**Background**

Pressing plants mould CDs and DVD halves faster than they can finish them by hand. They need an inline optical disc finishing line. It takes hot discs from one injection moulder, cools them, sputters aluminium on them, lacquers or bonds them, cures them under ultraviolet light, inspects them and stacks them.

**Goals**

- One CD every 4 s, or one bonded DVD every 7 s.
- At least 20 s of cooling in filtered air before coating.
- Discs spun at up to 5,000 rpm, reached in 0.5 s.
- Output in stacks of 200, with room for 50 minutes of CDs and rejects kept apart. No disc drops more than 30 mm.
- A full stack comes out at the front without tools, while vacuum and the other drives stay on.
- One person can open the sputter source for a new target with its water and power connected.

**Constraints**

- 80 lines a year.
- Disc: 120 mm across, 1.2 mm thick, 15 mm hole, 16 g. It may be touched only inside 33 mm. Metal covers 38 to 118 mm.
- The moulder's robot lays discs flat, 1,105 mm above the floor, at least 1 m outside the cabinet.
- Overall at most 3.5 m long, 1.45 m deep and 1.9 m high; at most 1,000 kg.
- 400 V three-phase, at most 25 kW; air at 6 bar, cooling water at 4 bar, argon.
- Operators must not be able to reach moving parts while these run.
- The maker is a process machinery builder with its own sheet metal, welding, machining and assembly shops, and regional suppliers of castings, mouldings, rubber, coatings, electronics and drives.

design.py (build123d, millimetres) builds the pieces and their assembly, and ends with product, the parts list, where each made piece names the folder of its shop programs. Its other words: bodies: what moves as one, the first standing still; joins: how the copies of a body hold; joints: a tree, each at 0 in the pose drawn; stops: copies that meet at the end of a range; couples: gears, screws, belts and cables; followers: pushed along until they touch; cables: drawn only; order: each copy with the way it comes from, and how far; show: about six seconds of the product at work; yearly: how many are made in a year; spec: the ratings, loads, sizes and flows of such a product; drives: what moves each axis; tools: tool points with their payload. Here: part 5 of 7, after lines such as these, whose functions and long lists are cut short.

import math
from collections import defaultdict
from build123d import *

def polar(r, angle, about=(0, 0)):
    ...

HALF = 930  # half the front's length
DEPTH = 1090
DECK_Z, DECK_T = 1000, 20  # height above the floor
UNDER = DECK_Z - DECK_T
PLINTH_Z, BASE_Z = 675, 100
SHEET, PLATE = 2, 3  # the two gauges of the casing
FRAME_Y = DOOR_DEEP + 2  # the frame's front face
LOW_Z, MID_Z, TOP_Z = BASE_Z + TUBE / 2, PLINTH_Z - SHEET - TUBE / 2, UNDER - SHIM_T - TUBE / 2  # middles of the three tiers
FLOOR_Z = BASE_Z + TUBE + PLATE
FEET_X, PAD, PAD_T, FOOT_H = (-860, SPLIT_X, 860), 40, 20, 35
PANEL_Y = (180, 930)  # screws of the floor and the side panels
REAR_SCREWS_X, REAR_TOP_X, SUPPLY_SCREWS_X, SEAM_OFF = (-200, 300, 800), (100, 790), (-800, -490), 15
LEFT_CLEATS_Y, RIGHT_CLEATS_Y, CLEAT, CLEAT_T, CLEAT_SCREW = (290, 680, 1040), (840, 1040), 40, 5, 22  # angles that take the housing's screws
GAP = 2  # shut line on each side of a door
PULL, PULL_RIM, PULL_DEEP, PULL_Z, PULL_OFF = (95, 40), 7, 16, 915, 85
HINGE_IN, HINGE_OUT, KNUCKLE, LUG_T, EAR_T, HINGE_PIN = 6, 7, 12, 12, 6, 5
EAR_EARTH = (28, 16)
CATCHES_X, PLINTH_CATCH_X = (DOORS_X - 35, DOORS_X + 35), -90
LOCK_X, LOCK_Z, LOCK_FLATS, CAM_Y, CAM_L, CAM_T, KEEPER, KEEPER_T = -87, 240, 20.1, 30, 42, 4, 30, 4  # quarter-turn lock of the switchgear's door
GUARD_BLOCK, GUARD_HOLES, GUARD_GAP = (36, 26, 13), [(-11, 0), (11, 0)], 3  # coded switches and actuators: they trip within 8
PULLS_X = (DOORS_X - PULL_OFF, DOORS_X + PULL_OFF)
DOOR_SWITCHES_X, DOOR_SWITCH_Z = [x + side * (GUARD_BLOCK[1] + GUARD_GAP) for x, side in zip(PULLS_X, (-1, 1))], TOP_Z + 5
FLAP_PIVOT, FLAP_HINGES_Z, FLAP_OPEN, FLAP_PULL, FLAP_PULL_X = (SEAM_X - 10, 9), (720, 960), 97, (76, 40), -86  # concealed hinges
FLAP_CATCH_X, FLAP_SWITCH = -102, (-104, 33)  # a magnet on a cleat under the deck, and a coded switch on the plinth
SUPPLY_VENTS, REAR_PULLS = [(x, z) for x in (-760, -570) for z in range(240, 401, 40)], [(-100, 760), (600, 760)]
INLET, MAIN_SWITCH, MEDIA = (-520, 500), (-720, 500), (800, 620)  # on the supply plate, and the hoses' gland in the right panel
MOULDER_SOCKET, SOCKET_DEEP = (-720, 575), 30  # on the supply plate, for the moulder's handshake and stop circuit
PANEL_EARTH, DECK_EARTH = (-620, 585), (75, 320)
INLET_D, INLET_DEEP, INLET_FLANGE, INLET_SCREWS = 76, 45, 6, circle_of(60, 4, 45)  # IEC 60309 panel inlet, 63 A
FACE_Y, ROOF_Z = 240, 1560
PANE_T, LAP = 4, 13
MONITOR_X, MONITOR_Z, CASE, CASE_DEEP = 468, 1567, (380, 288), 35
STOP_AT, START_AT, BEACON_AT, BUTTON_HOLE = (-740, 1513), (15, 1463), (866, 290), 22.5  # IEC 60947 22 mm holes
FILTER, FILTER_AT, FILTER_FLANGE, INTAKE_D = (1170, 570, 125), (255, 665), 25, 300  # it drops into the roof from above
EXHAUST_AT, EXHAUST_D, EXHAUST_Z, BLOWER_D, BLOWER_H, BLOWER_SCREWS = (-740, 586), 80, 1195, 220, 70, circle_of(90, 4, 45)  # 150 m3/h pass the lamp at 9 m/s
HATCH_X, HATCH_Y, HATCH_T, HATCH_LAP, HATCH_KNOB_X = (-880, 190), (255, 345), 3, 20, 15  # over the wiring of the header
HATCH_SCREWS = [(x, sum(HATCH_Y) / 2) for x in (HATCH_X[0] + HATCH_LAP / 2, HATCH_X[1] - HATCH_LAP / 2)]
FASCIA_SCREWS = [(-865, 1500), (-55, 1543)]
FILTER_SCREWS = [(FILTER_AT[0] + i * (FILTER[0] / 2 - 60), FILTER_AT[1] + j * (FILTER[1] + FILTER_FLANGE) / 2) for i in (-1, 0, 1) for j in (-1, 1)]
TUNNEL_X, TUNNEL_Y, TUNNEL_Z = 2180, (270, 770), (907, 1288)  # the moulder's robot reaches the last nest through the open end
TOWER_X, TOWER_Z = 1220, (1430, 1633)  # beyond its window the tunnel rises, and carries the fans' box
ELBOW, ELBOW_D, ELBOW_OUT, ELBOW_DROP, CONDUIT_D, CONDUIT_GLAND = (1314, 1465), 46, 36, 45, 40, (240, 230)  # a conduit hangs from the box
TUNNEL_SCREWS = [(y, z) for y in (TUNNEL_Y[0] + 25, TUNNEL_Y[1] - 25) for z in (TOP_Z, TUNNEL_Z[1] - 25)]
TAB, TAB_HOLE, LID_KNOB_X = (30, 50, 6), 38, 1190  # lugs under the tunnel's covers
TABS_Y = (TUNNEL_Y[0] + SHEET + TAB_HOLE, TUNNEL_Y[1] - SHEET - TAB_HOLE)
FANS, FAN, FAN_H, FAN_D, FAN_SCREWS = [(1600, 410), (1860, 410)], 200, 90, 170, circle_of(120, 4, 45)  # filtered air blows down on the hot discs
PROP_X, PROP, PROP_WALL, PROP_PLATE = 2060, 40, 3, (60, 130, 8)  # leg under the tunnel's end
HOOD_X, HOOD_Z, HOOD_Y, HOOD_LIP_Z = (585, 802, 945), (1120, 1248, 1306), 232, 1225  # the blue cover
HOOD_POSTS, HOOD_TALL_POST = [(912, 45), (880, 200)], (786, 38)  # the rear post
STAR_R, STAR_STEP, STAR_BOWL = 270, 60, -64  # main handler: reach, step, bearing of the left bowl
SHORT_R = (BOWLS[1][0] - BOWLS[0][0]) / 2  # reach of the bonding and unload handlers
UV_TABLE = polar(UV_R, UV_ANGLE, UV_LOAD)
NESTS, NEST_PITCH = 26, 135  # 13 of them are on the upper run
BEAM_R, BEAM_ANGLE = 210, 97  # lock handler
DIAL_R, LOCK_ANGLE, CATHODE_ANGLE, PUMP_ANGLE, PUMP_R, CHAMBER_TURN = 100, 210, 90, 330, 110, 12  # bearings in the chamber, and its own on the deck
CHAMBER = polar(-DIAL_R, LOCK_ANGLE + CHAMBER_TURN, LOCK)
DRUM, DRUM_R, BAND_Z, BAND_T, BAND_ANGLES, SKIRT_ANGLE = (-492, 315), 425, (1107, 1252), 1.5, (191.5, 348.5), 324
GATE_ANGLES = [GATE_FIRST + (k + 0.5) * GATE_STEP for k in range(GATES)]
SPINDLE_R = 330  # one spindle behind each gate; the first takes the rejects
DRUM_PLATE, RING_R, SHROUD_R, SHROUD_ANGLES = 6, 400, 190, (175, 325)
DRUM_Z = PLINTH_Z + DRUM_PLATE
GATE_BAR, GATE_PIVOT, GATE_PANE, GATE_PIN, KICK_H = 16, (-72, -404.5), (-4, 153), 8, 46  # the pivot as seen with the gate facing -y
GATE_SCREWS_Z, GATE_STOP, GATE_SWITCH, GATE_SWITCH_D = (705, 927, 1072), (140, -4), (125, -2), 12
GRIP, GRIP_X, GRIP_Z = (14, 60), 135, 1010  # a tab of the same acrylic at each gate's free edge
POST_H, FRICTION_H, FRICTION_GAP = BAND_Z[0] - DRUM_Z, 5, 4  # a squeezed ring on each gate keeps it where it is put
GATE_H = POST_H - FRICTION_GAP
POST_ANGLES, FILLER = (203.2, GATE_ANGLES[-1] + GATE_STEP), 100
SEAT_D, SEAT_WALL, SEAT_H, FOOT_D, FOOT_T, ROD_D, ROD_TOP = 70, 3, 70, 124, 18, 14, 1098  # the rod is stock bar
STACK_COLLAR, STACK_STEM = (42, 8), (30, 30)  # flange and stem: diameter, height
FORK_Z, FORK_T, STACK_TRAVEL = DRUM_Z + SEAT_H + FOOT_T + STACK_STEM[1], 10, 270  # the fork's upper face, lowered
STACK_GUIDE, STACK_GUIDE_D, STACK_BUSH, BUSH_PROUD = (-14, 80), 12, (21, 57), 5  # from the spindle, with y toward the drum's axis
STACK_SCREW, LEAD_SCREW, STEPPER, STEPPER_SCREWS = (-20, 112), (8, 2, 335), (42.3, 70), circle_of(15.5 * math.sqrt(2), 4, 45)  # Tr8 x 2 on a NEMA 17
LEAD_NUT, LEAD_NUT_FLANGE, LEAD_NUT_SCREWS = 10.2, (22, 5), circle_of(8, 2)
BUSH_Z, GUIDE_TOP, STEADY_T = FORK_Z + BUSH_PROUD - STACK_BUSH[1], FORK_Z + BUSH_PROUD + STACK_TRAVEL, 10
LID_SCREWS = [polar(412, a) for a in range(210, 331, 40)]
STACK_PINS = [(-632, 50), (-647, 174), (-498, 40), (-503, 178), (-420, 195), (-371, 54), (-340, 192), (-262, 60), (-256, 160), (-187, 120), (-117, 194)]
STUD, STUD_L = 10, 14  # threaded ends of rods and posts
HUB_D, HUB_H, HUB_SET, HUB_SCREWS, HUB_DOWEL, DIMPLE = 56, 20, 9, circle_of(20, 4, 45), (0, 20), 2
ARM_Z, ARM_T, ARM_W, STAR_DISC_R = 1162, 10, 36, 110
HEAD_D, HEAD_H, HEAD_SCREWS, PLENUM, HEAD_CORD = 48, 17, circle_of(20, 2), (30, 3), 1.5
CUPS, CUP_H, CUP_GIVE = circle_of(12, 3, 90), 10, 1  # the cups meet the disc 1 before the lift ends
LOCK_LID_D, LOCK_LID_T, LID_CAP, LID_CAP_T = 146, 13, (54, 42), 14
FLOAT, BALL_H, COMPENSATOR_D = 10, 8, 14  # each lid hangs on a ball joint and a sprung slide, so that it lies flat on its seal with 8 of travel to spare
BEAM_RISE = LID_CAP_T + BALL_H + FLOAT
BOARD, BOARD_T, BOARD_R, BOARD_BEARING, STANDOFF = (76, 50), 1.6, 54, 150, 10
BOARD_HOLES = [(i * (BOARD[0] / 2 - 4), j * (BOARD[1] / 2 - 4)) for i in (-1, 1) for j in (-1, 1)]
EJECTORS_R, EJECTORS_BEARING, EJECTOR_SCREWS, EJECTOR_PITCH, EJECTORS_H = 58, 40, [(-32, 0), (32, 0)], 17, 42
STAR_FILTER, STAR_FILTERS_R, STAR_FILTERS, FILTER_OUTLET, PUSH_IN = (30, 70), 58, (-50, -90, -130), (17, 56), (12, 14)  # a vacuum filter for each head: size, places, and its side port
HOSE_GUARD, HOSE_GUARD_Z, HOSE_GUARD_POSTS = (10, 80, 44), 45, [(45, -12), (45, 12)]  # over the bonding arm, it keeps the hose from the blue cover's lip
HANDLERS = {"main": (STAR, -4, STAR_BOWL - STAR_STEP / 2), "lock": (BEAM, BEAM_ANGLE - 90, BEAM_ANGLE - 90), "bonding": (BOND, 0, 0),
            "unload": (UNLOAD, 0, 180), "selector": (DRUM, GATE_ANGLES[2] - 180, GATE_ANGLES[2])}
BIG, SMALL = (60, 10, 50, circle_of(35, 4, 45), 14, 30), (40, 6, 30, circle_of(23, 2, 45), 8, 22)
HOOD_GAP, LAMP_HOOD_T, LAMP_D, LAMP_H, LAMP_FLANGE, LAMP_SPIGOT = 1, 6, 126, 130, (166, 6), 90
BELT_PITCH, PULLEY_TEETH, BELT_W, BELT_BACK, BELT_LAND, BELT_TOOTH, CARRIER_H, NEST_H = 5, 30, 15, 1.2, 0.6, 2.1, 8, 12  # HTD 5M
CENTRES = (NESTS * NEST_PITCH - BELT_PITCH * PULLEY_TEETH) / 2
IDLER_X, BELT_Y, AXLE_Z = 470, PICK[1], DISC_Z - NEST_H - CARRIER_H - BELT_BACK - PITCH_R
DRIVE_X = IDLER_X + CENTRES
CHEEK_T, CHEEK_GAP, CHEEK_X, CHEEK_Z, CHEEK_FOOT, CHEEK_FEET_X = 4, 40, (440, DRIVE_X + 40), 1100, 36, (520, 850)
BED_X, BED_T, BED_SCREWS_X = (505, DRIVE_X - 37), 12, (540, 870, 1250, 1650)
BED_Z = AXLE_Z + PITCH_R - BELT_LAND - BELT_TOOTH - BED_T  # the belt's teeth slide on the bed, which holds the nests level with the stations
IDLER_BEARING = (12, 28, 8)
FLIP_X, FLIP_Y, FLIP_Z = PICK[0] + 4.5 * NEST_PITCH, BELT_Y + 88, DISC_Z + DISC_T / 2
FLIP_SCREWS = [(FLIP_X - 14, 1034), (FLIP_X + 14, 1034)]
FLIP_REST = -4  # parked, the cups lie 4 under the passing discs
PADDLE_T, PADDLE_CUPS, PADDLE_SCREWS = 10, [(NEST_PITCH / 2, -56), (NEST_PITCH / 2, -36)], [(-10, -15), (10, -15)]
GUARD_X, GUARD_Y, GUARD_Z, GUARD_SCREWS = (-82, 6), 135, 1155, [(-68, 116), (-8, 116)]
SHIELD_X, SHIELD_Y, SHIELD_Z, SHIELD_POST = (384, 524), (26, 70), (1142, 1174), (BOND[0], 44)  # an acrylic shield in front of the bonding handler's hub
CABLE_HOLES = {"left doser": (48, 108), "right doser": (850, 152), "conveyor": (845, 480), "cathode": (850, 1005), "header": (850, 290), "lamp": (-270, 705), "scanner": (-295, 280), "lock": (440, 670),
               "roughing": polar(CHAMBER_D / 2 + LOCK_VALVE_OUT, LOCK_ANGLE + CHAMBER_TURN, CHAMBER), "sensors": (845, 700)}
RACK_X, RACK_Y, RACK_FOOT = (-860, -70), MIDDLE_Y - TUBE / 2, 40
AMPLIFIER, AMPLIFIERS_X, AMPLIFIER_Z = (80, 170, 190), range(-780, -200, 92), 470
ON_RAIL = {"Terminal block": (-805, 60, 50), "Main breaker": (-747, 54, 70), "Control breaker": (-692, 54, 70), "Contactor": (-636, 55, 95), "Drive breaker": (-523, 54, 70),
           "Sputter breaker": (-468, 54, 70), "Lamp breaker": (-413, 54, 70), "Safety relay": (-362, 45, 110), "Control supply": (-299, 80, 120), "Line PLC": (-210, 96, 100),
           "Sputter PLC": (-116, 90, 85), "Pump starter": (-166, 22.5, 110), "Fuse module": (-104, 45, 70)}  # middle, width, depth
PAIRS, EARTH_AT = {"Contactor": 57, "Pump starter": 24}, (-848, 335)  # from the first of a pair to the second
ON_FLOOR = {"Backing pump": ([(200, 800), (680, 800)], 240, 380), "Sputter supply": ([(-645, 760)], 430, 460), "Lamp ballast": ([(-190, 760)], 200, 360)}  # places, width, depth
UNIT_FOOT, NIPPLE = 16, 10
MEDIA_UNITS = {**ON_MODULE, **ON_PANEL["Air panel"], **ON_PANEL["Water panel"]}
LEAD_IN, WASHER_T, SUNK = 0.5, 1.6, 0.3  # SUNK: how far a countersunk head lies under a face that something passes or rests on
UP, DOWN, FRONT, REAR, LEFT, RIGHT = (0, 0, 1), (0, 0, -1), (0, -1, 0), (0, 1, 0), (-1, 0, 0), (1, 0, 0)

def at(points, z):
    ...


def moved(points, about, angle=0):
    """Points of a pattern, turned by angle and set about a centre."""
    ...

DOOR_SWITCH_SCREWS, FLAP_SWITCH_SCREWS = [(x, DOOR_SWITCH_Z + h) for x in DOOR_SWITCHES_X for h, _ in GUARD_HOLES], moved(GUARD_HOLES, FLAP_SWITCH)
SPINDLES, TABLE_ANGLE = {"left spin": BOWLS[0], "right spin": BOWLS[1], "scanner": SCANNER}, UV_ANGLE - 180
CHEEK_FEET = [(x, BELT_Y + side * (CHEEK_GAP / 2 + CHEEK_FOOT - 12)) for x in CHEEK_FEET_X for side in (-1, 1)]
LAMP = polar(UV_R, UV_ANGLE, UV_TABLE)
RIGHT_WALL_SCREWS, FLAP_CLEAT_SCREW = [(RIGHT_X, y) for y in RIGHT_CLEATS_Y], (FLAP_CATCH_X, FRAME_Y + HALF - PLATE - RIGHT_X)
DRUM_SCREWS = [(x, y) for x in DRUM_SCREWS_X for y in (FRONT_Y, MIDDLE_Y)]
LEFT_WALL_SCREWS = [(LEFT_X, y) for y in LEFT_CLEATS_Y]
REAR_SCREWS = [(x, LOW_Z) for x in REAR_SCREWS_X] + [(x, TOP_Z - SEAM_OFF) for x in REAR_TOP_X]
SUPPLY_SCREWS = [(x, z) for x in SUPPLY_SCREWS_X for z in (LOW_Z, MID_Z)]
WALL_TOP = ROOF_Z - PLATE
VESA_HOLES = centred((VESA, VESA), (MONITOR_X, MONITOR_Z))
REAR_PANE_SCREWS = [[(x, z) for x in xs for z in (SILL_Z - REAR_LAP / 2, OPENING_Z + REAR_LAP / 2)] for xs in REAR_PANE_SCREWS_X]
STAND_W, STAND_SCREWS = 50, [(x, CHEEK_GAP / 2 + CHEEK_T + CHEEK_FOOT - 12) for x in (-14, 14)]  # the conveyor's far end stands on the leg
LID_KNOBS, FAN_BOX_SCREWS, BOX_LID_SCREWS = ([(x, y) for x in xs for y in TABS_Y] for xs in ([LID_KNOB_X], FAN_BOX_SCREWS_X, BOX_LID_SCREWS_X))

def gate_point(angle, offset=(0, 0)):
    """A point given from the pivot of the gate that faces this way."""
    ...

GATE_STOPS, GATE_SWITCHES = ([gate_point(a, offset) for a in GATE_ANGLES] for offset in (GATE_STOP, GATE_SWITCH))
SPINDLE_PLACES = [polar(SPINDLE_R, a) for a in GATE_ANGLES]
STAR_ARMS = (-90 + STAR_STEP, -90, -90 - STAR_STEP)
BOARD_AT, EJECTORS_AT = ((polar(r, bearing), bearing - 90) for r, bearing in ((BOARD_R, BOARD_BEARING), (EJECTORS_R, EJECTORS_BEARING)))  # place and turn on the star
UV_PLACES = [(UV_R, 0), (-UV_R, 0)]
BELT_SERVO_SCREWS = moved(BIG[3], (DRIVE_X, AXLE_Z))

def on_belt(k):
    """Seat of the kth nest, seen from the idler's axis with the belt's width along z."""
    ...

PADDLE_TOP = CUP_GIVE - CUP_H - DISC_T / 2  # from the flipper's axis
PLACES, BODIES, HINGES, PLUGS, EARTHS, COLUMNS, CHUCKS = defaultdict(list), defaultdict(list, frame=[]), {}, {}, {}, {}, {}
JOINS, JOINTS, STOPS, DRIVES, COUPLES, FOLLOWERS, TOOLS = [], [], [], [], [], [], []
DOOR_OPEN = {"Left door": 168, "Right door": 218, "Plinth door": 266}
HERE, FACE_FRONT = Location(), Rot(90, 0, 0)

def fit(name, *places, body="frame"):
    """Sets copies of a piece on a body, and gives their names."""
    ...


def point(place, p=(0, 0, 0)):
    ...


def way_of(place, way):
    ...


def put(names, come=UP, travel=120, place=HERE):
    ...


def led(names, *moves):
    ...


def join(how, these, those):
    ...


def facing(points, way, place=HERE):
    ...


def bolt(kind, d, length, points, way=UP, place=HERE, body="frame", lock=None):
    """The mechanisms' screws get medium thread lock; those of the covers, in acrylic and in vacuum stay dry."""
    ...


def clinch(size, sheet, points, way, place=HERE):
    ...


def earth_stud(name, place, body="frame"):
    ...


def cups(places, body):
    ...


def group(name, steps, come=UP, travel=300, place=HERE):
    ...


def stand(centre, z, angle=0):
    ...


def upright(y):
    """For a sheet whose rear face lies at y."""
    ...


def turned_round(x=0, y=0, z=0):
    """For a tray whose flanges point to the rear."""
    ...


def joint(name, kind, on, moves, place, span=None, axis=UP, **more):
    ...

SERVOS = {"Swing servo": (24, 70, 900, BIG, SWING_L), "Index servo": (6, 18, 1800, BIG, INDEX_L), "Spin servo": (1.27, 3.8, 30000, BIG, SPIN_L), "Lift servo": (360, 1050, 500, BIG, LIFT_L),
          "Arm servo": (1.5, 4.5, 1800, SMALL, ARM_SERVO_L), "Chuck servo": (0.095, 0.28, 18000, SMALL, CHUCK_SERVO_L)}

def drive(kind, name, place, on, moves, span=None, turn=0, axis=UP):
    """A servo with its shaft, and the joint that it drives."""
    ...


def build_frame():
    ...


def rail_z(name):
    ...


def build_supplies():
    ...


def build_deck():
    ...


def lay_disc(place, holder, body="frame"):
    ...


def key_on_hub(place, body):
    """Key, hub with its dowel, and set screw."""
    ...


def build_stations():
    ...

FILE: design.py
def build_flipper():
    pivot = Pos(FLIP_X, FLIP_Y, FLIP_Z)
    servo_place, under = pivot * FACE_FRONT * Rot(0, 0, 180), PADDLE_TOP - PADDLE_T
    flipper = [put(fit("Flipper bracket", HERE)), put(drive("Arm servo", "flipper", servo_place, "frame", "flipper", (FLIP_REST, 180)), REAR), bolt("Cap", 4, 10, at(SMALL[3], -SMALL[1]), DOWN, servo_place)]
    flipper += group("paddle", [put(fit("Flipper hub", pivot, body="flipper")), put(fit("Flipper paddle", pivot * Pos(0, 0, under), body="flipper"), DOWN),
                                bolt("Cap", 4, 20, at(PADDLE_SCREWS, under), DOWN, pivot, "flipper"), put(cups(facing(at(PADDLE_CUPS, PADDLE_TOP), DOWN, pivot), "flipper")),
                                put(fit("Hose fitting", *facing(at(PADDLE_CUPS, under), DOWN, pivot), body="flipper"), DOWN)], FRONT, 80)
    flipper.append(bolt("Set", 4, 8, [(0, -15, SMALL[4] / 2 + 7)], UP, pivot, "flipper"))
    return group("flipper", flipper, REAR, 100)


def build_conveyor():
    loop, half = Pos(IDLER_X, BELT_Y, AXLE_Z) * FACE_FRONT, CHEEK_GAP / 2
    outer = half + CHEEK_T
    motor = loop * Pos(CENTRES, 0, -outer)
    pulley = fit("Drive pulley", motor * Pos(0, 0, 6), body="drive pulley")
    axle, idler, belt = fit("Idler axle", loop), fit("Idler", loop, body="idler"), fit("Conveyor belt", loop)
    rings = []
    for z in (-10, 10 - IDLER_BEARING[2]):
        outside, inside = fit("Idler bearing outer ring", loop * Pos(0, 0, z), body="idler"), fit("Idler bearing inner ring", loop * Pos(0, 0, z))
        join("press", outside, idler)
        join("press", inside, axle)
        rings.append(outside + inside)
    rear = fit("Rear cheek", turned_round(y=BELT_Y + half))

    def through_cheek(places, length, held):
        return [bolt("Sunk", 5, length, [(x, BELT_Y + half + SUNK, z) for x, z in places], FRONT), put(fit("Nut M5", *facing([(x, BELT_Y + outer + held, z) for x, z in places], REAR)), REAR, 10)]

    steps = [put(rear), put(drive("Index servo", "conveyor", motor, "frame", "drive pulley"), REAR), *through_cheek(BELT_SERVO_SCREWS, 20, BIG[1]), *build_flipper(), *through_cheek(FLIP_SCREWS, 16, CHEEK_T),
             put(pulley, FRONT), bolt("Set", 5, 10, [(0, -BIG[4] / 2 - 9, 10)], FRONT, motor, "drive pulley")]
    joint("idler", "hinge", "frame", "idler", loop)
    COUPLES.append({"follows": "idler", "drive": "conveyor", "between": idler + pulley, "belt": belt[0]})
    steps += group("idler", [put(idler), *group("idler axle", [put(axle), put(rings[0], FRONT)], REAR, 60), put(rings[1], FRONT), put(fit("Idler spacer", loop * Pos(0, 0, 10)), FRONT)], FRONT, 80)
    bed = [(x - IDLER_X, BED_Z + BED_T / 2 - AXLE_Z) for x in BED_SCREWS_X]
    seats = [loop * on_belt(k) for k in range(NESTS)]
    steps += [put(fit("Belt bed", Pos(0, BELT_Y, BED_Z)), FRONT), bolt("Button", 5, 12, at(bed, -outer), DOWN, loop, lock=True), bolt("Button", 6, 12, [(0, 0, -outer)], DOWN, loop, lock=True),
              {"put": belt, "in_place": "wound"}]  # the endless belt is slipped on from the front, with the idler slack
    nests = fit("Nest", *seats)
    for nest, seat in zip(nests, seats):
        steps += [put([nest], UP, 40, seat), bolt("Cap", 4, 16, [(0, 0, 10)], UP, seat)]
    steps += [put(fit("Front cheek", upright(BELT_Y - half)), FRONT), bolt("Button", 5, 12, at(bed, outer), UP, loop, lock=True), bolt("Button", 6, 12, [(0, 0, outer)], UP, loop, lock=True)]
    carried = [disc for nest, seat in list(zip(nests, seats))[:4] for disc in lay_disc(seat * Pos(0, 0, NEST_H), [nest])]
    return group("conveyor", steps) + [bolt("Button", 6, 16, at(CHEEK_FEET, DECK_Z + CHEEK_T)), put(carried)]


ARMS = {"main": ("Main arm", STAR_R, STAR_ARMS), "lock": ("Lock beam", BEAM_R, (0, 180)), "bonding": ("Short arm", SHORT_R, (0,)), "unload": ("Short arm", SHORT_R, (0,)), "selector": ("Selector arm", SPINDLE_R, (0,))}
ARM_PLACES = {name: stand(axis, ARM_Z + BEAM_RISE * (name == "lock"), angle if name == "main" else arm_angle) for name, (axis, angle, arm_angle) in HANDLERS.items()}


def build_head(piece, seat, body):
    """Gives the head with its seal and cups."""
    head = fit(piece, seat, body=body)
    TOOLS.append({"on": head[0], "at": point(seat), "payload_kg": 0.035})
    return head, [put(fit("Head seal", seat * Pos(0, 0, HEAD_H - 0.3 * HEAD_CORD), body=body), DOWN), put(head, DOWN), put(cups([seat * Pos(*p) for p in CUPS], body), DOWN)]


def build_lock_lid(name, under):
    """under: its place on the underside of the beam."""
    cap = under * Pos(0, 0, -BEAM_RISE)
    lid, steps = build_head("Lock lid", cap * Pos(0, 0, -HEAD_H), name)
    unit = fit("Compensator", under, body="lock arm") + fit("Compensator rod", cap * Pos(0, 0, LID_CAP_T), body=name)
    joint(name, "slide", "lock arm", name, under, (0, FLOAT))
    STOPS.extend({"joint": name, "at": end, "between": unit} for end in (0, FLOAT))
    FOLLOWERS.append({"joint": name, "between": lid + ["Chamber cover-1"], "toward": -1})
    valve = fit("Lid valve", *facing([(0, LID_CAP[1] / 2, LID_CAP_T / 2)], REAR, cap), body=name)
    steps = [put(fit("Lid cap", cap, body=name)), put(valve, REAR, 20, cap), *steps, bolt("Cap", 4, 20, at(HEAD_SCREWS, LID_CAP_T), UP, cap, name)]
    return [put(unit), *group(name, steps, DOWN, 40)]


ON_BOARD, ON_EJECTORS = (ARM_PLACES["main"] * stand(place, ARM_T, turn) for place, turn in (BOARD_AT, EJECTORS_AT))
ON_FILTERS = [ARM_PLACES["main"] * stand(polar(STAR_FILTERS_R, bearing), ARM_T, bearing) for bearing in STAR_FILTERS]


def build_star_pneumatics(body):
    steps = []
    for place in ON_FILTERS:
        steps += [put(fit("Vacuum filter", place, body=body)), put(fit("Push-in fitting", place * Pos(0, 0, STAR_FILTER[1]), body=body)),
                  put(fit("Push-in fitting", *facing([(FILTER_OUTLET[0], 0, FILTER_OUTLET[1])], RIGHT, place), body=body), RIGHT, 20, place)]
    return steps + [put(fit("Standoff", *facing(at(BOARD_HOLES, 0), UP, ON_BOARD), body=body) + fit("Ejector block", ON_EJECTORS, body=body)), bolt("Cap", 5, 20, at(EJECTOR_SCREWS, 10), UP, ON_EJECTORS, body),
                    put(fit("Valve board", ON_BOARD * Pos(0, 0, STANDOFF), body=body)), bolt("Cap", 3, 6, at(BOARD_HOLES, STANDOFF + BOARD_T), UP, ON_BOARD, body)]


def build_arm(name):
    (axis, angle, _), (piece, reach, bearings), body, place = HANDLERS[name], ARMS[name], name + " arm", ARM_PLACES[name]
    hub, grommet = stand(axis, place.position.Z - HUB_H, angle), fit("Arm grommet", place * Pos(0, 0, ARM_T), body=body)
    join("press", grommet, COLUMNS[name])
    steps = [put(fit(piece, place, body=body))]
    for k, bearing in enumerate(bearings, 1):
        under = place * stand(polar(reach, bearing), 0, bearing)
        if name == "lock":
            steps += build_lock_lid(f"lock lid {k}", under)
        else:
            steps += [*build_head("Suction head", under * Pos(0, 0, -HEAD_H), body)[1], bolt("Cap", 4, 16, at(HEAD_SCREWS, ARM_T), UP, under, body),
                      put(fit("Push-in fitting" if name == "main" else "Hose fitting", under * Pos(0, 0, ARM_T), body=body))]
    if name == "main":
        steps += build_star_pneumatics(body)
    steps = [*key_on_hub(hub, body), *group(body, steps), bolt("Cap", 5, 20, at(HUB_SCREWS, HUB_H + ARM_T), UP, hub, body), put(grommet)]
    if name == "bonding":
        steps += [put(fit("Long standoff", *facing(at(HOSE_GUARD_POSTS, ARM_T), UP, place), body=body), UP, 20), put(fit("Hose guard", place * Pos(0, 0, ARM_T + HOSE_GUARD_Z), body=body)),
                  bolt("Cap", 3, 8, at(HOSE_GUARD_POSTS, ARM_T + HOSE_GUARD_Z + PLATE), UP, place, body)]
    return steps


GATE_OPEN = (65, 96)  # the first gate and the others
STACK_LIFTS = {f"stack lift {k}": stand(polar(SPINDLE_R, angle, DRUM), 0, angle + 90) for k, angle in enumerate(GATE_ANGLES, 1)}


def build_stack_lift(name):
    place, screw_body, under = STACK_LIFTS[name], name + " screw", FORK_Z - FORK_T
    guide, axis = place * Pos(*STACK_GUIDE), place * Pos(*STACK_SCREW)
    unit = fit("Stack motor", axis * Pos(0, 0, DRUM_Z)) + fit("Lead screw", axis * Pos(0, 0, DRUM_Z + STEPPER[1]), body=screw_body) + fit("Lead nut", axis * Pos(0, 0, under), body=name)
    fork, bush = fit("Stack fork", place * Pos(0, 0, under), body=name), fit("Stack bush", guide * Pos(0, 0, BUSH_Z), body=name)
    stop, steady = fit("Stop tube", guide * Pos(0, 0, DRUM_Z)), fit("Screw steady", place * Pos(0, 0, GUIDE_TOP))
    join("glue", bush, fork)  # retaining compound
    join("rests", stop, ["Drum base-1"])
    joint(name, "slide", "frame", name, guide * Pos(0, 0, FORK_Z), (0, STACK_TRAVEL))
    joint(screw_body, "hinge", "frame", screw_body, axis * Pos(0, 0, DRUM_Z + STEPPER[1]))
    STOPS.extend({"joint": name, "at": end, "between": bush + piece} for end, piece in ((0, stop), (STACK_TRAVEL, steady)))
    COUPLES.append({"follows": screw_body, "drive": name, "ratio": -360 / LEAD_SCREW[1], "between": unit[1:], "unit": True})
    DRIVES.append({"joint": name, "by": unit[:2], "rated": 130, "peak": 260, "speed": 20})  # a full spindle weighs 35 N, which the screw holds without current
    return [led(unit, (0, 0, 5), Vector(way_of(place, FRONT)) * 40, (0, 0, 600)), bolt("Sunk", 3, 10, at(STEPPER_SCREWS, PLINTH_Z + SUNK), DOWN, axis),
            put(fit("Stack guide", guide * Pos(0, 0, DRUM_Z)), UP, 600), bolt("Sunk", 6, 20, [(0, 0, PLINTH_Z + SUNK)], DOWN, guide),
            put(stop, UP, 420), *group(name, [put(fork), put(bush)], UP, 360), {**bolt("Cap", 3, 16, at(LEAD_NUT_SCREWS, FORK_Z), UP, axis, name), "travel": 470},
            put(steady, UP, 30), put(fit("Washer M6", guide * Pos(0, 0, GUIDE_TOP + STEADY_T)), UP, 10), bolt("Button", 6, 20, [(0, 0, GUIDE_TOP + STEADY_T + WASHER_T)], UP, guide, lock=True)]


def build_drum():
    home = Pos(*DRUM)

    def gate_place(angle):
        return home * stand(gate_point(angle), 0, angle + 90)

    def glaze(name, place, body, strip):
        face = place * upright(-GATE_BAR / 2)
        glass = fit(name, face, body=body)
        steps = [put(glass, FRONT, 40, place)]
        if strip:
            kick = fit("Kick strip", face * Pos(0, 0, PANE_T), body=body)
            join("glue", kick, glass)  # acrylic foam tape, drawn without its thickness
            steps.append(put(kick, FRONT, 40, place))
        return glass, steps + [bolt("Button", 4, 16, [(2, z, PANE_T + BAND_T * (strip and z < DRUM_Z + KICK_H)) for z in GATE_SCREWS_Z], UP, face, body)]

    base, shroud = fit("Drum base", home * Pos(0, 0, PLINTH_Z)), fit("Drum shroud", home * Pos(0, 0, DRUM_Z))
    seats, posts = fit("Spindle seat", *facing(at(SPINDLE_PLACES, DRUM_Z), UP, home)), fit("Drum post", *[gate_place(a) * Pos(0, 0, DRUM_Z) for a in POST_ANGLES])
    gate_ring, band, lid_ring = fit("Gate ring", home * Pos(0, 0, BAND_Z[0])), fit("Drum band", home * Pos(0, 0, BAND_Z[0])), fit("Lid ring", home * Pos(0, 0, BAND_Z[1] - DRUM_PLATE - 4))
    for these, those in ((base, shroud + seats + posts), (gate_ring, posts + band), (lid_ring, band)):
        join("weld", these, those)  # TIG, stitched on the inside
    stops = fit("Gate pin", *facing(at(GATE_STOPS, PLINTH_Z), UP, home))
    join("press", stops, base)
    steps = [put(base), put(seats), put(shroud + posts), put(gate_ring), put(band, FRONT, 200), put(lid_ring), put(stops)]
    steps.append(put(fit("Gate switch", *facing(at(GATE_SWITCHES, BAND_Z[0] + 4), UP, home)), UP, 50))
    steps += [step for name in STACK_LIFTS for step in build_stack_lift(name)]
    _, panes = glaze("Filler pane", gate_place(POST_ANGLES[0]), "frame", False)
    for k, angle in enumerate(GATE_ANGLES, 1):
        name, place = f"gate {k}", gate_place(angle)
        bar = fit("Gate bar", place * Pos(0, 0, DRUM_Z), body=name)
        low, high = (fit("Gate pin", *facing([(0, 0, z)], way, place), body=name) for z, way in ((DRUM_Z + 15, DOWN), (DRUM_Z + GATE_H - 13, UP)))
        friction = fit("Friction ring", place * Pos(0, 0, BAND_Z[0] - (FRICTION_GAP + FRICTION_H) / 2), body=name)
        join("press", low + high, bar)
        glass, glazing = glaze("Gate pane", place, name, True)
        grip = fit("Gate grip", place * Plane((GRIP_X + PANE_T, -GATE_BAR / 2 - PANE_T, GRIP_Z), x_dir=FRONT, z_dir=LEFT).location, body=name)
        actuator = fit("Guard actuator", place * turned_round(GATE_SWITCH[0], -GATE_BAR / 2, BAND_Z[0] - GUARD_GAP - GUARD_BLOCK[1] / 2), body=name)
        join("glue", grip + actuator, glass)  # acrylic cement; bonded, an actuator can't be taken off to cheat its switch
        glazing[:1] = group(name + " pane", [put(glass), put(grip, FRONT, 30, place), put(actuator, REAR, 30, place)], FRONT, 60, place)
        joint(name, "hinge", "frame", name, place * Pos(0, 0, DRUM_Z), (0, GATE_OPEN[k > 1]), DOWN, holds_by=friction + gate_ring)
        STOPS.append({"joint": name, "at": 0, "between": glass + stops[k - 1:k]})
        steps += [put(bar, FRONT, 60, place), put(low, DOWN, 30), put(friction, FRONT, 40, place), put(high, UP, 30)]
        panes += glazing
    front, rear = (bolt("Button", 6, 16, at(DRUM_SCREWS[k::2], DRUM_Z))["put"] for k in (0, 1))
    steps = [{"group": "drum", "steps": steps}, led(["@drum"], (0, 0, 3.6), (0, -700, 0)), put(front, UP, 650), led(rear, (0, 0, 30), (-HALF, 0, 0))]
    for k, (seat, (lift, axis)) in enumerate(zip(seats, STACK_LIFTS.items())):
        place = axis * Pos(0, 0, DRUM_Z + SEAT_H + FOOT_T)
        foot, collar = fit("Spindle foot", place * Pos(0, 0, -FOOT_T)), fit("Stack collar", place, body=lift)
        join("rests", foot, [seat])
        join("rests", collar, [f"Stack fork-{k + 1}"])
        spindle_steps = [put(foot), put(fit("Spindle rod", place)), put(collar, UP, 340)]
        if k == 1:
            stack = fit("Disc stack", axis * Pos(0, 0, FORK_Z + STACK_COLLAR[1] + 2), body=lift)
            join("rests", stack, collar)
            spindle_steps.append(put(stack, UP, 330))
        steps += [{"group": f"spindle {k}", "steps": spindle_steps}, led([f"@spindle {k}"], (0, 0, 6), (*polar(250, GATE_ANGLES[k]), 0))]
    return steps + panes


def build_drum_lid():
    lid = fit("Drum lid", Pos(*DRUM, BAND_Z[1] - DRUM_PLATE))
    feet = fit("Stack pin foot", *facing(at(STACK_PINS, BAND_Z[1]), UP))
    join("rests", feet, lid)
    return [put(lid), bolt("Button", 4, 10, at(moved(LID_SCREWS, DRUM), BAND_Z[1])), put(feet), put(fit("Stack pin", *facing(at(STACK_PINS, BAND_Z[1] + STUD_L + 2), UP)))]


def panel_device(names, place, sheet):
    """A device in a 22 mm hole, with its nut behind the sheet."""
    return [put([copy for name in names for copy in fit(name, place)], UP, 80, place), put(fit("Panel nut", place * Pos(0, 0, -sheet - 6)), DOWN, 70, place)]


def build_housing():
    fascia, case = fit("Fascia", upright(FACE_Y + PLATE)), fit("Monitor case", turned_round(MONITOR_X, FACE_Y - CASE_DEEP, MONITOR_Z))
    left, right = fit("Left wall", Plane.YZ.offset(-HALF).location), fit("Right wall", Plane((HALF, 0, 0), x_dir=FRONT, z_dir=LEFT).location)
    rear, roof = fit("Rear wall", upright(DEPTH)), fit("Roof", Pos(0, 0, WALL_TOP))
    for these, those in ((fascia + rear + roof, left + right), (roof, fascia + rear), (case, fascia)):
        join("weld", these, those)  # TIG, ground flush
    front_pane, side_pane = fit("Front pane", upright(FACE_Y)), fit("Side pane", Plane.YZ.offset(-HALF - PANE_T).location)
    rear_panes = [copy for name in ("Rear left pane", "Rear middle pane", "Rear right pane") for copy in fit(name, upright(DEPTH + PANE_T))]
    for glazing, wall in ((front_pane, fascia), (side_pane, left)):
        join("glue", glazing, wall)  # elastic glazing tape 1 thick, drawn without its thickness
    pane_screws = sum(REAR_PANE_SCREWS, [])
    face, screen = upright(FACE_Y), upright(FACE_Y - CASE_DEEP) * Pos(MONITOR_X, MONITOR_Z)
    start, monitor, glass = face * Pos(*START_AT), fit("Monitor", screen), fit("Monitor screen", screen)
    join("glue", glass, monitor)  # bonded by the panel's maker
    steps = [put(fascia), put(left + right, REAR), put(rear, REAR), put(roof), put(case, FRONT), put(front_pane, FRONT), put(side_pane, LEFT),
             clinch(6, right, [(HALF - PLATE, y, z) for y, z in TUNNEL_SCREWS[1::2]], LEFT), clinch(6, rear, [(x, DEPTH - SHEET, z) for x, z in pane_screws], FRONT),
             put(monitor + glass, FRONT), bolt("Cap", 4, 10, at(VESA_HOLES, -PLATE), DOWN, face),
             *panel_device(["Stop button", "Stop button head"], face * Pos(*STOP_AT), PLATE), *panel_device(["Double button", "Start key"], start, PLATE),
             *panel_device(["Beacon base", "Beacon lamp", "Beacon sounder"], Pos(*BEACON_AT, ROOF_Z), PLATE)]
    steps[-4]["put"] += fit("Halt key", start * Rot(0, 0, 180))
    knob, hatch, blower = Pos(HATCH_KNOB_X, sum(HATCH_Y) / 2, ROOF_Z), fit("Roof hatch", Pos(0, 0, ROOF_Z)), Pos(*EXHAUST_AT, WALL_TOP)
    steps += [put(fit("Cable mount", *facing(at(FASCIA_SCREWS, -PLATE), DOWN, face)), REAR), bolt("Button", 5, 10, at(FASCIA_SCREWS, 0), UP, face),
              clinch(6, roof, at(FILTER_SCREWS + HATCH_SCREWS, WALL_TOP), DOWN), put(fit("Lamp blower", blower), DOWN, 900), bolt("Button", 6, 12, at(BLOWER_SCREWS, PLATE), UP, blower),
              *group("hatch", [put(hatch), put(fit("Hatch knob", knob * Pos(0, 0, HATCH_T))), bolt("Button", 6, 12, [(0, 0, 0)], DOWN, knob)]), bolt("Button", 6, 12, at(HATCH_SCREWS, ROOF_Z + HATCH_T))]
    cleats, outside = [], []
    for screws, z, way in ((LEFT_WALL_SCREWS, PLINTH_Z, LEFT), (RIGHT_WALL_SCREWS, DECK_Z, RIGHT)):
        side = way[0]
        cleats += [put(fit("Wall cleat", *[stand((side * (HALF - PLATE), y), z, 90 + 90 * side) * FACE_FRONT for _, y in screws])), bolt("Button", 6, 16, at(screws, z + CLEAT_T))]
        outside.append(bolt("Button", 6, 12, [(side * HALF, y, z + CLEAT_SCREW) for _, y in screws], way))
    steps = cleats + group("housing", steps, UP, 900) + outside + [put(fit("Filter fan unit", Pos(*FILTER_AT, ROOF_Z)), UP, 200), bolt("Button", 6, 12, at(FILTER_SCREWS, ROOF_Z + SHEET))]
    return steps + [bolt("Button", 6, 12, [(x, DEPTH, TOP_Z + SEAM_OFF) for x in REAR_TOP_X], REAR), put(rear_panes, REAR),
                    bolt("Button", 6, 12, [(x, DEPTH + PANE_T, z) for x, z in pane_screws], REAR)]


def hinge_ears(piece, axes, leaf, body):
    """Two ears that are welded to the leaf, and a pin, for each hinge."""
    ears = [fit(piece, Pos(0, 0, (LUG_T + EAR_T) / 2) * axis, Pos(0, 0, -(LUG_T + EAR_T + 1) / 2) * axis, body=body) for axis in axes]
    pins = fit("Hinge pin", *[Pos(axis.position) * Pos(0, 0, LUG_T / 2 + EAR_T) for axis in axes], body=body)
    join("weld", sum(ears, []), leaf)
    for pin, pair in zip(pins, ears):
        join("press", [pin], pair[:1])
    return sum(ears, []), pins


def build_narrow_panel():
    body, axes = "narrow panel", HINGES["Narrow panel"]
    panel, pull = fit("Narrow panel", HERE, body=body), fit("Flap pull", upright(0) * Pos(FLAP_PULL_X, PULL_Z), body=body)
    ears, pins = hinge_ears("Flap ear", axes, panel, body)
    actuator = fit("Guard actuator", turned_round(FLAP_SWITCH[0], SHEET, PLINTH_Z + 2 * GAP + GUARD_BLOCK[1] / 2), body=body)
    join("snap", pull, panel)
    join("glue", actuator, panel)  # structural adhesive
    magnet = fit("Door magnet", *facing([(FLAP_CATCH_X, FRAME_Y, UNDER - CLEAT_SCREW)], FRONT))
    joint(body, "hinge", "frame", body, axes[0], (0, FLAP_OPEN), holds_by="hand")
    STOPS.append({"joint": body, "at": 0, "between": panel + magnet})
    return [put(magnet, FRONT), *group(body, [put(panel), put(ears, REAR), put(pull, FRONT), put(actuator, REAR)], FRONT, 100), put(pins, UP, 30)]

def build_panels():
    back, side = upright(DEPTH) * Rot(0, 180, 0), Plane.YZ.offset(HALF).location
    supply, panel, inlet, gland = fit("Supply plate", upright(DEPTH)), fit("Rear panel", upright(DEPTH)), back * Pos(-INLET[0], INLET[1]), side * Pos(*MEDIA)
    pulls = fit("Door pull", *[back * Pos(-x, z) for x, z in REAR_PULLS])
    join("snap", pulls, panel)
    parts = [put(supply), clinch(6, supply, at([PANEL_EARTH], 0), DOWN, upright(DEPTH)), *earth_stud("supply plate", upright(DEPTH - SHEET) * Pos(*PANEL_EARTH)),
             *panel_device(["Moulder socket"], back * Pos(-MOULDER_SOCKET[0], MOULDER_SOCKET[1]), SHEET),
             *panel_device(["Main switch"], back * Pos(-MAIN_SWITCH[0], MAIN_SWITCH[1]), SHEET), put(fit("Mains inlet", inlet), REAR), bolt("Button", 5, 16, at(INLET_SCREWS, INLET_FLANGE), UP, inlet),
             put(fit("Nut M5", *facing(at(INLET_SCREWS, -SHEET), DOWN, inlet)), FRONT)]
    steps = group("supply plate", parts, REAR, 100) + group("rear panel", [put(panel), put(pulls, REAR)], REAR, 100) + [bolt("Button", 6, 12, [(x, DEPTH, z) for x, z in SUPPLY_SCREWS + REAR_SCREWS], REAR)]
    parts = [put(fit("Right panel", side * Pos(0, 0, -SHEET))), put(fit("Cable gland", gland) + fit("Conduit gland", side * Pos(*CONDUIT_GLAND)), RIGHT),
             put(fit("Gland nut", *facing(at([MEDIA, CONDUIT_GLAND], -SHEET - 7), UP, side)), LEFT)]
    return steps + group("right panel", parts, RIGHT, TUNNEL_X - HALF + 100) + [bolt("Button", 6, 12, [(HALF, y, z) for y in PANEL_Y for z in (LOW_Z, TOP_Z)], RIGHT)]


def lid_tabs(places, top):
    return fit("Lid tab", *[stand(p, top - TAB[2], 180 * (p[1] > TABS_Y[0])) for p in places])


def build_fan_box():
    (bottom, top), middle, elbow = TOWER_Z, sum(TUNNEL_Y) / 2, upright(TUNNEL_Y[0]) * Pos(*ELBOW)
    box, tabs = fit("Fan box", HERE), lid_tabs(BOX_LID_SCREWS, top)
    louvres, end = fit("Louvre wall", Plane((TOWER_X + SHEET, middle, 0), x_dir=FRONT, z_dir=LEFT).location), fit("Box end", Plane((TUNNEL_X - SHEET, middle, 0), x_dir=REAR, z_dir=RIGHT).location)
    join("weld", louvres + end + tabs, box)  # TIG, ground flush
    steps = [put(box), put(louvres, LEFT), put(end, RIGHT), put(tabs), put(fit("Tunnel fan", *facing(at(FANS, bottom + SHEET), UP)), UP, 220),
             bolt("Button", 5, 12, at([p for fan in FANS for p in moved(FAN_SCREWS, fan)], bottom), DOWN), put(fit("Conduit elbow", elbow), FRONT), put(fit("Gland nut", elbow * Pos(0, 0, -SHEET - 7)), REAR, 30)]
    return group("fan box", steps) + [bolt("Button", 6, 12, at(FAN_BOX_SCREWS, bottom + SHEET)), put(fit("Box lid", Pos(0, 0, top))), bolt("Button", 6, 12, at(BOX_LID_SCREWS, top + SHEET))]


def build_tunnel():
    (bottom, top), foot, bed = TUNNEL_Z, Pos(PROP_X, BELT_Y), BED_Z + BED_T / 2
    tunnel, flange, glass = fit("Tunnel", HERE), fit("Tunnel flange", Plane.YZ.offset(HALF).location), fit("Tunnel pane", upright(TUNNEL_Y[0]))
    step, low, high = fit("Tunnel step", HERE), lid_tabs(LID_KNOBS, top), lid_tabs(FAN_BOX_SCREWS, TOWER_Z[0])
    leg, ends = fit("Tunnel leg", foot), fit("Leg plate", foot * Pos(0, 0, bottom - PROP_PLATE[2])) + fit("Foot pad", foot * Pos(0, 0, BASE_Z - PAD_T))
    for how, these, those in (("weld", flange + step + low + high[::2], tunnel), ("weld", high[1::2], step), ("glue", glass, tunnel), ("weld", ends, leg)):
        join(how, these, those)  # the pane lies on glazing tape, drawn without its thickness
    steps = group("tunnel", [put(tunnel), put(flange, LEFT), put(step, UP, 200), put(low + high), put(glass, FRONT)], RIGHT, TUNNEL_X - HALF + 100) + [bolt("Button", 6, 16, [(HALF + PLATE, y, z) for y, z in TUNNEL_SCREWS], RIGHT)]
    levelling = group("tunnel foot", [put(fit("Levelling foot", foot)), put(fit("Nut M16", foot * Pos(0, 0, BASE_Z - PAD_T - 14.8)))], DOWN, 60)
    steps += group("tunnel leg", [put(leg), put(ends[:1]), put(ends[1:], DOWN), *levelling], RIGHT, 300)
    for turn in (0, 180):
        place = foot * Rot(0, 0, turn)
        steps += [put(fit("Conveyor stand", place), UP, 400), bolt("Button", 6, 16, at(STAND_SCREWS, bottom + SHEET + CHEEK_T), UP, place),
                  bolt("Button", 5, 16, [(0, CHEEK_GAP / 2 + 2 * CHEEK_T, bed)], REAR, place, lock=True)]
    return steps + [put(fit("Tunnel lid", HERE)), put(fit("Lid knob", *facing(at(LID_KNOBS, top + SHEET), UP))), *build_fan_box()]


DOOR_LOCK = upright(0) * Pos(LOCK_X, LOCK_Z)


def build_door_lock(body):
    unit = fit("Door lock", DOOR_LOCK, body=body) + fit("Door lock wing", DOOR_LOCK, body="door lock")
    joint("door lock", "hinge", body, "door lock", DOOR_LOCK, (0, 90), holds_by=unit)
    return [put(unit, FRONT), put(fit("Panel nut", DOOR_LOCK * Pos(0, 0, -SHEET - 6), body=body), REAR)]


def build_casing():
    steps = [put(fit("Light guard", HERE) + fit("Shield post", Pos(*SHIELD_POST, DECK_Z))), bolt("Button", 5, 12, at(GUARD_SCREWS, DECK_Z + SHEET)),
             put(fit("Hub shield", HERE), UP, 40), put(fit("Washer M6", Pos(*SHIELD_POST, SHIELD_Z[1])), UP, 10), bolt("Button", 6, 16, at([SHIELD_POST], SHIELD_Z[1] + WASHER_T)),
             *build_panels(), *build_tunnel()]
    cover, front = fit("Blue cover", HERE), fit("Blue cover front", upright(SHEET))
    join("weld", cover, front)
    steps += [put(fit("Cover post", *facing(at(HOOD_POSTS, DECK_Z), UP)) + fit("Tall cover post", Pos(*HOOD_TALL_POST, DECK_Z)), UP, 30),
              *group("blue cover", [put(cover), put(front, FRONT)], UP, 100), bolt("Button", 6, 12, at(HOOD_POSTS, HOOD_Z[1]) + at([HOOD_TALL_POST], HOOD_Z[2]))]
    magnets = fit("Door magnet", *facing([(x, FRAME_Y, TOP_Z) for x in CATCHES_X] + [(PLINTH_CATCH_X, FRAME_Y, MID_Z)], FRONT))
    steps.append(put(magnets, FRONT))
    steps += [put(fit("Guard switch", *[upright(FRAME_Y) * stand((x, DOOR_SWITCH_Z), 0, 90) for x in DOOR_SWITCHES_X]), FRONT),
              bolt("Button", 4, 20, [(x, FRAME_Y - GUARD_BLOCK[2], z) for x, z in DOOR_SWITCH_SCREWS], FRONT)]
    for name, pull_x, magnet in zip(DOOR_OPEN, (*PULLS_X, None), magnets):
        body, axes = name.lower(), HINGES[name]
        leaf = fit(name, turned_round(), body=body)
        ears, pins = hinge_ears("Hinge ear", axes, leaf, body)
        x, y, z = point(axes[0], (*EAR_EARTH, 0))
        parts = [put(leaf), put(ears, REAR), *earth_stud(body, stand((x, y), z + LUG_T / 2 + EAR_T, 90 * way_of(axes[0], RIGHT)[0]), body)]
        if pull_x:
            pull = fit("Door pull", upright(0) * Pos(pull_x, PULL_Z), body=body)
            actuator = fit("Guard actuator", turned_round(pull_x, SHEET, DOOR_SWITCH_Z) * Rot(0, 0, 90), body=body)
            join("snap", pull, leaf)
            join("glue", actuator, leaf)  # structural adhesive
            parts += [put(pull, FRONT), put(actuator, REAR)]
        joint(body, "hinge", "frame", body, axes[0], (0, DOOR_OPEN[name]), DOWN, holds_by="hand", **({} if pull_x else {"after": {"door lock": 90}}))
        if not pull_x:
            parts += build_door_lock(body)
        STOPS.append({"joint": body, "at": 0, "between": leaf + [magnet]})
        steps += group(body, parts, FRONT, 100) + [put(pins, UP, 30)]
    back, inside = DOOR_LOCK * Pos(0, 0, -CAM_Y - CAM_T), ((0, 90, 0), (-HALF, 0, 0))  # the cam is reached through the left side
    steps += [led(fit("Door lock cam", back, body="door lock"), *inside), led(bolt("Button", 6, 10, [(0, 0, 0)], DOWN, back, "door lock")["put"], *inside)]
    return steps + [put(fit("Left panel", Plane.YZ.offset(-HALF).location), LEFT), bolt("Button", 6, 12, [(-HALF, y, z) for y in PANEL_Y for z in (LOW_Z, MID_Z)], LEFT)]


ORDER = build_frame() + build_supplies() + build_deck() + build_stations() + build_conveyor() + [step for name in HANDLERS for step in build_arm(name)]
ORDER += build_drum() + build_narrow_panel() + build_housing() + build_drum_lid() + build_casing()


# ---------------------------------------------------------------- cables and hoses below the deck
# Their plugs, and the ties that hold them to the frame, are left out
CABLES, BLACK, ORANGE, GREY, AIR, CLEAR_HOSE, YELLOW = [], "black rubber", "#d87018 plastic", "grey plastic", "#3070c8 plastic", "white plastic", "#d8c020 plastic"
EARTH, NEUTRAL = "#88b020 plastic", "#70a8e0 plastic"


def route(d, *way):
    """Runs from corner to corner, with bends of 3.3 diameters; after a body's name it is fast to that body, and hangs free on the way there."""
    marks, body = [], "frame"
    for step in way:
        if isinstance(step, str):
            body = step
        else:
            marks.append((body, Vector(*step)))
    through = []
    for k, (body, p) in enumerate(marks):
        before, after = (marks[n][1] if 0 <= n < len(marks) and marks[n][0] == body else None for n in (k - 1, k + 1))
        if before is None or after is None:
            through.append((body, p, (after - p if before is None else p - before).normalized()))
        else:
            come, go = (p - before).normalized(), (after - p).normalized()
            cut = 3.3 * d * math.tan(math.radians(come.get_angle(go) / 2))
            through += [(body, p - come * cut, come), (body, p + go * cut, go)]
    return [[body, [round(v, 1) for v in p], [round(v, 3) for v in heading]] for body, p, heading in through]


def cable(d, finish, *way):
    CABLES.append({"d": d, "finish": finish, "through": route(d, *way)})


def hole(name, dx=0, dy=0):
    x, y = CABLE_HOLES[name]
    return x + dx, y + dy


def climb(place, z0, z1):
    return (*place, z0), (*place, z1)


def lay_motor_cables():
    table, level = stand(UV_TABLE, 1028, TABLE_ANGLE), 640
    ways = {"selector lift": [(-250, 250, 705), (-650, 240, 705), (-650, 329, 734)], "selector swing": [(-240, 265, 695), (-300, 275, 695)], "scanner": [(-178, 140, 869)],
            "unload swing": [(-20, 205, 700), (-50, 205, 700)], "unload lift": [(60, 475, 730), (-128, 475, 730)], "uv table": [(70, 580, 754), (-200, 580, 754), (-175, 452, 754)],
            "left doser": [*climb(hole("left doser", 4, -4), level, 1036), (55, 58, 1016.7)], "right doser": [*climb(hole("right doser", -3, -5), level, 1036), (821, 92, 1028), (802, 58, 1016.7)],
            "conveyor": [*climb(hole("conveyor", -5, -5), level, 1025), (895, 450, 1025), (1100, 450, 1025), (1200, 564, 985), (DRIVE_X, 564, 985)],
            "flipper": [*climb(hole("conveyor", 5, 5), level, 1045), (895, 460, 1045), (1040, 460, 1045), *climb((1040, 563), 1045, 1165), (FLIP_X, 563, 1165)]}
    for k, (x, _) in enumerate(UV_PLACES):
        ways[f"uv chuck {k + 1}"] = [(80, 470, 810 + 8 * k), (-60, 450, 810 + 8 * k), *climb(point(table, (6 * k - 3, -53, 0))[:2], 810 + 8 * k, 1006), "uv table",
                                     *[point(table, p) for p in ((-40 - 6 * k, 0, 0), (-40 - 6 * k, 55, 0), (x, 55, 0))]]
    for n, (name, (kind, body, place)) in enumerate(PLUGS.items()):
        (size, *_), length = SERVOS[kind][3:]
        plug, near, far = (point(place, (0, -size / 2 - 6 - out, 4 + size / 6 - length)) for out in (0, 10, 90 if "carriage" in body else 35))
        way = ways.get(name) or climb(far[:2], level - 12 - 9 * (n % 4), level + 15 if "carriage" in body else far[2])
        amplifier, socket = divmod(n, 3)
        x, z, lane, riser = AMPLIFIERS_X[amplifier], AMPLIFIER_Z + 45 * (socket - 1), 150 + 9 * amplifier, 58 - 9 * socket
        cable(7 if size > 50 else 5, ORANGE, (x, RACK_Y - PLATE - AMPLIFIER[1] - 12, z), (x, lane, z), *climb((riser, lane), z, way[0][2]), *way, *([body, near] if "carriage" in body else []), plug)


def terminal(name, dx=0, dz=0):
    x, _, deep = ON_RAIL[name]
    return x + dx, RACK_Y - PLATE - deep, rail_z(name) + dz


def top_of(name, height, dx=0, dy=0, copy=0):
    x, y = ON_FLOOR[name][0][copy]
    return x + dx, y + dy, FLOOR_Z + height


def over(p, z):
    return p[0], p[1], z


def ahead(p, y):
    return p[0], y, p[2]


def port(name, k=None, copy=0):
    """The end of a unit's kth nipple, or else its plug."""
    _, size, ports, plug = MEDIA_UNITS[name]
    return point(PLACES[name][copy], (*(plug if k is None else ports[k][:2]), size[2] + NIPPLE))


def off_panel(start, lane, z):
    """From a unit on a media panel to the front, and up."""
    return start, ahead(start, lane), (start[0], lane, z)


def on_chamber(place):
    return moved([place], CHAMBER, CHAMBER_TURN)[0]


def conduit():
    """Corners of its way from the gland in the right panel up to the elbow."""
    (y, z), x = CONDUIT_GLAND, ELBOW[0]
    return (x + 75, y, z), (x + 8, y - 4, 900), (x + 22, y - 6, 1160), (x, TUNNEL_Y[0] - ELBOW_OUT, 1340)


def to_lid_valve(k, lane, top, *way):
    """Up the lock handler's column, along its beam, and in a loop to the valve on its kth lid."""
    side, beam = 1 - 2 * k, ARM_PLACES["lock"]
    valve = PLACES["Lid valve"][k]
    return (*up_column("lock", 2.2 * side, top, lane), over(point(beam, (side * BEAM_R / 2, 0, 0)), top), f"lock lid {k + 1}",
            *[Vector(point(valve, (0, 0, out))) + Vector(0, 0, up) for out, up in way])


def lay_power_cables():
    def link(d, a, b, y, finish=BLACK):
        cable(d, finish, a, (a[0], y, a[2]), (b[0], y, b[2]), b)

    def feed(d, start, y, end, z):
        cable(d, BLACK, start, (start[0], y, start[2]), (-55, y, start[2]), (-55, 520, start[2]), (-55, 520, z), over(end, z), end)

    def cores(a, a_dx, b, b_dx, y):
        """Three single cores of 10 mm2, for 40 A."""
        for dz in (-7, 0, 7):
            link(6, terminal(a, a_dx, dz + 10), terminal(b, b_dx, dz + 10), y)

    second = PAIRS["Contactor"]  # the two supply cables have five cores of 10 mm2
    cable(20, BLACK, (INLET[0], DEPTH - INLET_DEEP, INLET[1]), (INLET[0], 940, INLET[1]), (MAIN_SWITCH[0], 940, MAIN_SWITCH[1]), (MAIN_SWITCH[0], DEPTH - 60, MAIN_SWITCH[1]))
    switch, block_in = (MAIN_SWITCH[0] - 10, DEPTH - 45, MAIN_SWITCH[1]), terminal("Terminal block", -18, 10)
    cable(20, BLACK, switch, (-820, *switch[1:]), (-820, 800, 500), (-890, 560, 500), (-890, 240, 420), (block_in[0], 240, block_in[2]), block_in)
    for a, a_dx, b, b_dx, y in (("Terminal block", 0, "Main breaker", -14, 315), ("Main breaker", 0, "Control breaker", -10, 315), ("Main breaker", 18, "Contactor", -12, 290),
                                ("Contactor", 0, "Contactor", second - 12, 290), ("Contactor", second, "Drive breaker", -12, 290), ("Drive breaker", 0, "Sputter breaker", -12, 315),
                                ("Sputter breaker", 0, "Lamp breaker", -12, 315)):
        cores(a, a_dx, b, b_dx, y)
    link(6, terminal("Terminal block", 0, -19), terminal("Control breaker", -10, -19), 315, NEUTRAL)
    link(6, terminal("Control breaker", 10, -4), terminal("Control supply", -20, -4), 262)
    inlets = [(x, RACK_Y - PLATE - 120, AMPLIFIER_Z - AMPLIFIER[2] / 2) for x in AMPLIFIERS_X]
    start = terminal("Drive breaker", -5, -14)
    cable(8, BLACK, start, (start[0], 285, start[2]), (start[0] - 60, 285, 325), (inlets[0][0] - 20, inlets[0][1], 325), (inlets[0][0] - 20, *inlets[0][1:]))
    for d, finish, back, unit, z in ((7, BLACK, 0, None, 345), (6, GREY, 20, None, 350), (5, GREY, -25, "Line PLC", 350), (4, YELLOW, -40, "Safety relay", 355)):  # power, 24 V, motion bus and torque-off, from amplifier to amplifier
        for (a, y, top), (b, _, _) in zip(inlets, inlets[1:]):
            cable(d, finish, (a + 15, y + back, top), (a + 15, y + back, z), (b - 15, y + back, z), (b - 15, y + back, top))
        if unit:
            start, end = terminal(unit, 0, 16), (inlets[-1][0] + 15, inlets[0][1] + back, inlets[0][2])
            cable(d, finish, start, (start[0], end[1], start[2]), (end[0], end[1], start[2] + 20), end)
    link(9, terminal("Control supply", 20, 16), terminal("Fuse module", -12, -16), 205)
    start, end = terminal("Fuse module", -19, 0), (inlets[-1][0] + 15, inlets[-1][1] + 20, inlets[-1][2])
    cable(6, GREY, start, *climb((start[0], end[1]), start[2], 350), over(end, 350), end)
    link(5, terminal("Line PLC", 40, -6), terminal("Sputter PLC", -8, -6), 296, GREY)
    for k, name in enumerate(("Safety relay", "Line PLC", "Sputter PLC")):
        link(5, terminal("Fuse module", 8 * k - 2, -16), terminal(name, -15, 16 - 8 * k), 226 - 6 * k, GREY)
    for k in range(2):
        link(4, terminal("Safety relay", -8, -8 - 8 * k), terminal("Contactor", 15 + second * k, -8 - 8 * k), 280 - 6 * k, YELLOW)
        starter = PAIRS["Pump starter"] * k
        link(7, terminal("Control breaker", 10 + 9 * k, 14), terminal("Pump starter", starter, -15), 226 - 8 * k)
        link(4, terminal("Sputter PLC", -35 + 8 * k, 16), terminal("Pump starter", starter, -3), 288, GREY)
        feed(9, terminal("Pump starter", starter, 14), 260 + 10 * k, top_of("Backing pump", 220, 0, 120, k), 570 + 12 * k)
    for k, (breaker, end) in enumerate((("Sputter breaker", top_of("Sputter supply", 137, 150)), ("Lamp breaker", top_of("Lamp ballast", 200, 0, -100)))):
        feed(11 - 2 * k, terminal(breaker, 10, 12 * k - 16), 228 - 12 * k, end, 470 + 12 * k)
    feed(5, terminal("Sputter PLC", 24, -16), 290, top_of("Sputter supply", 137, 100, -150), 440)
    feed(5, terminal("Line PLC", 40, -16), 283, top_of("Lamp ballast", 200, 50, -140), 425)
    lamp_side = (*polar(LAMP_D / 2, 135, LAMP), 1235)
    start = top_of("Lamp ballast", 200, 0, 100)
    cable(9, BLACK, start, over(start, 590), *climb((50, 700), 590, 790), *climb(hole("lamp", 5, -4), 790, lamp_side[2]), lamp_side)
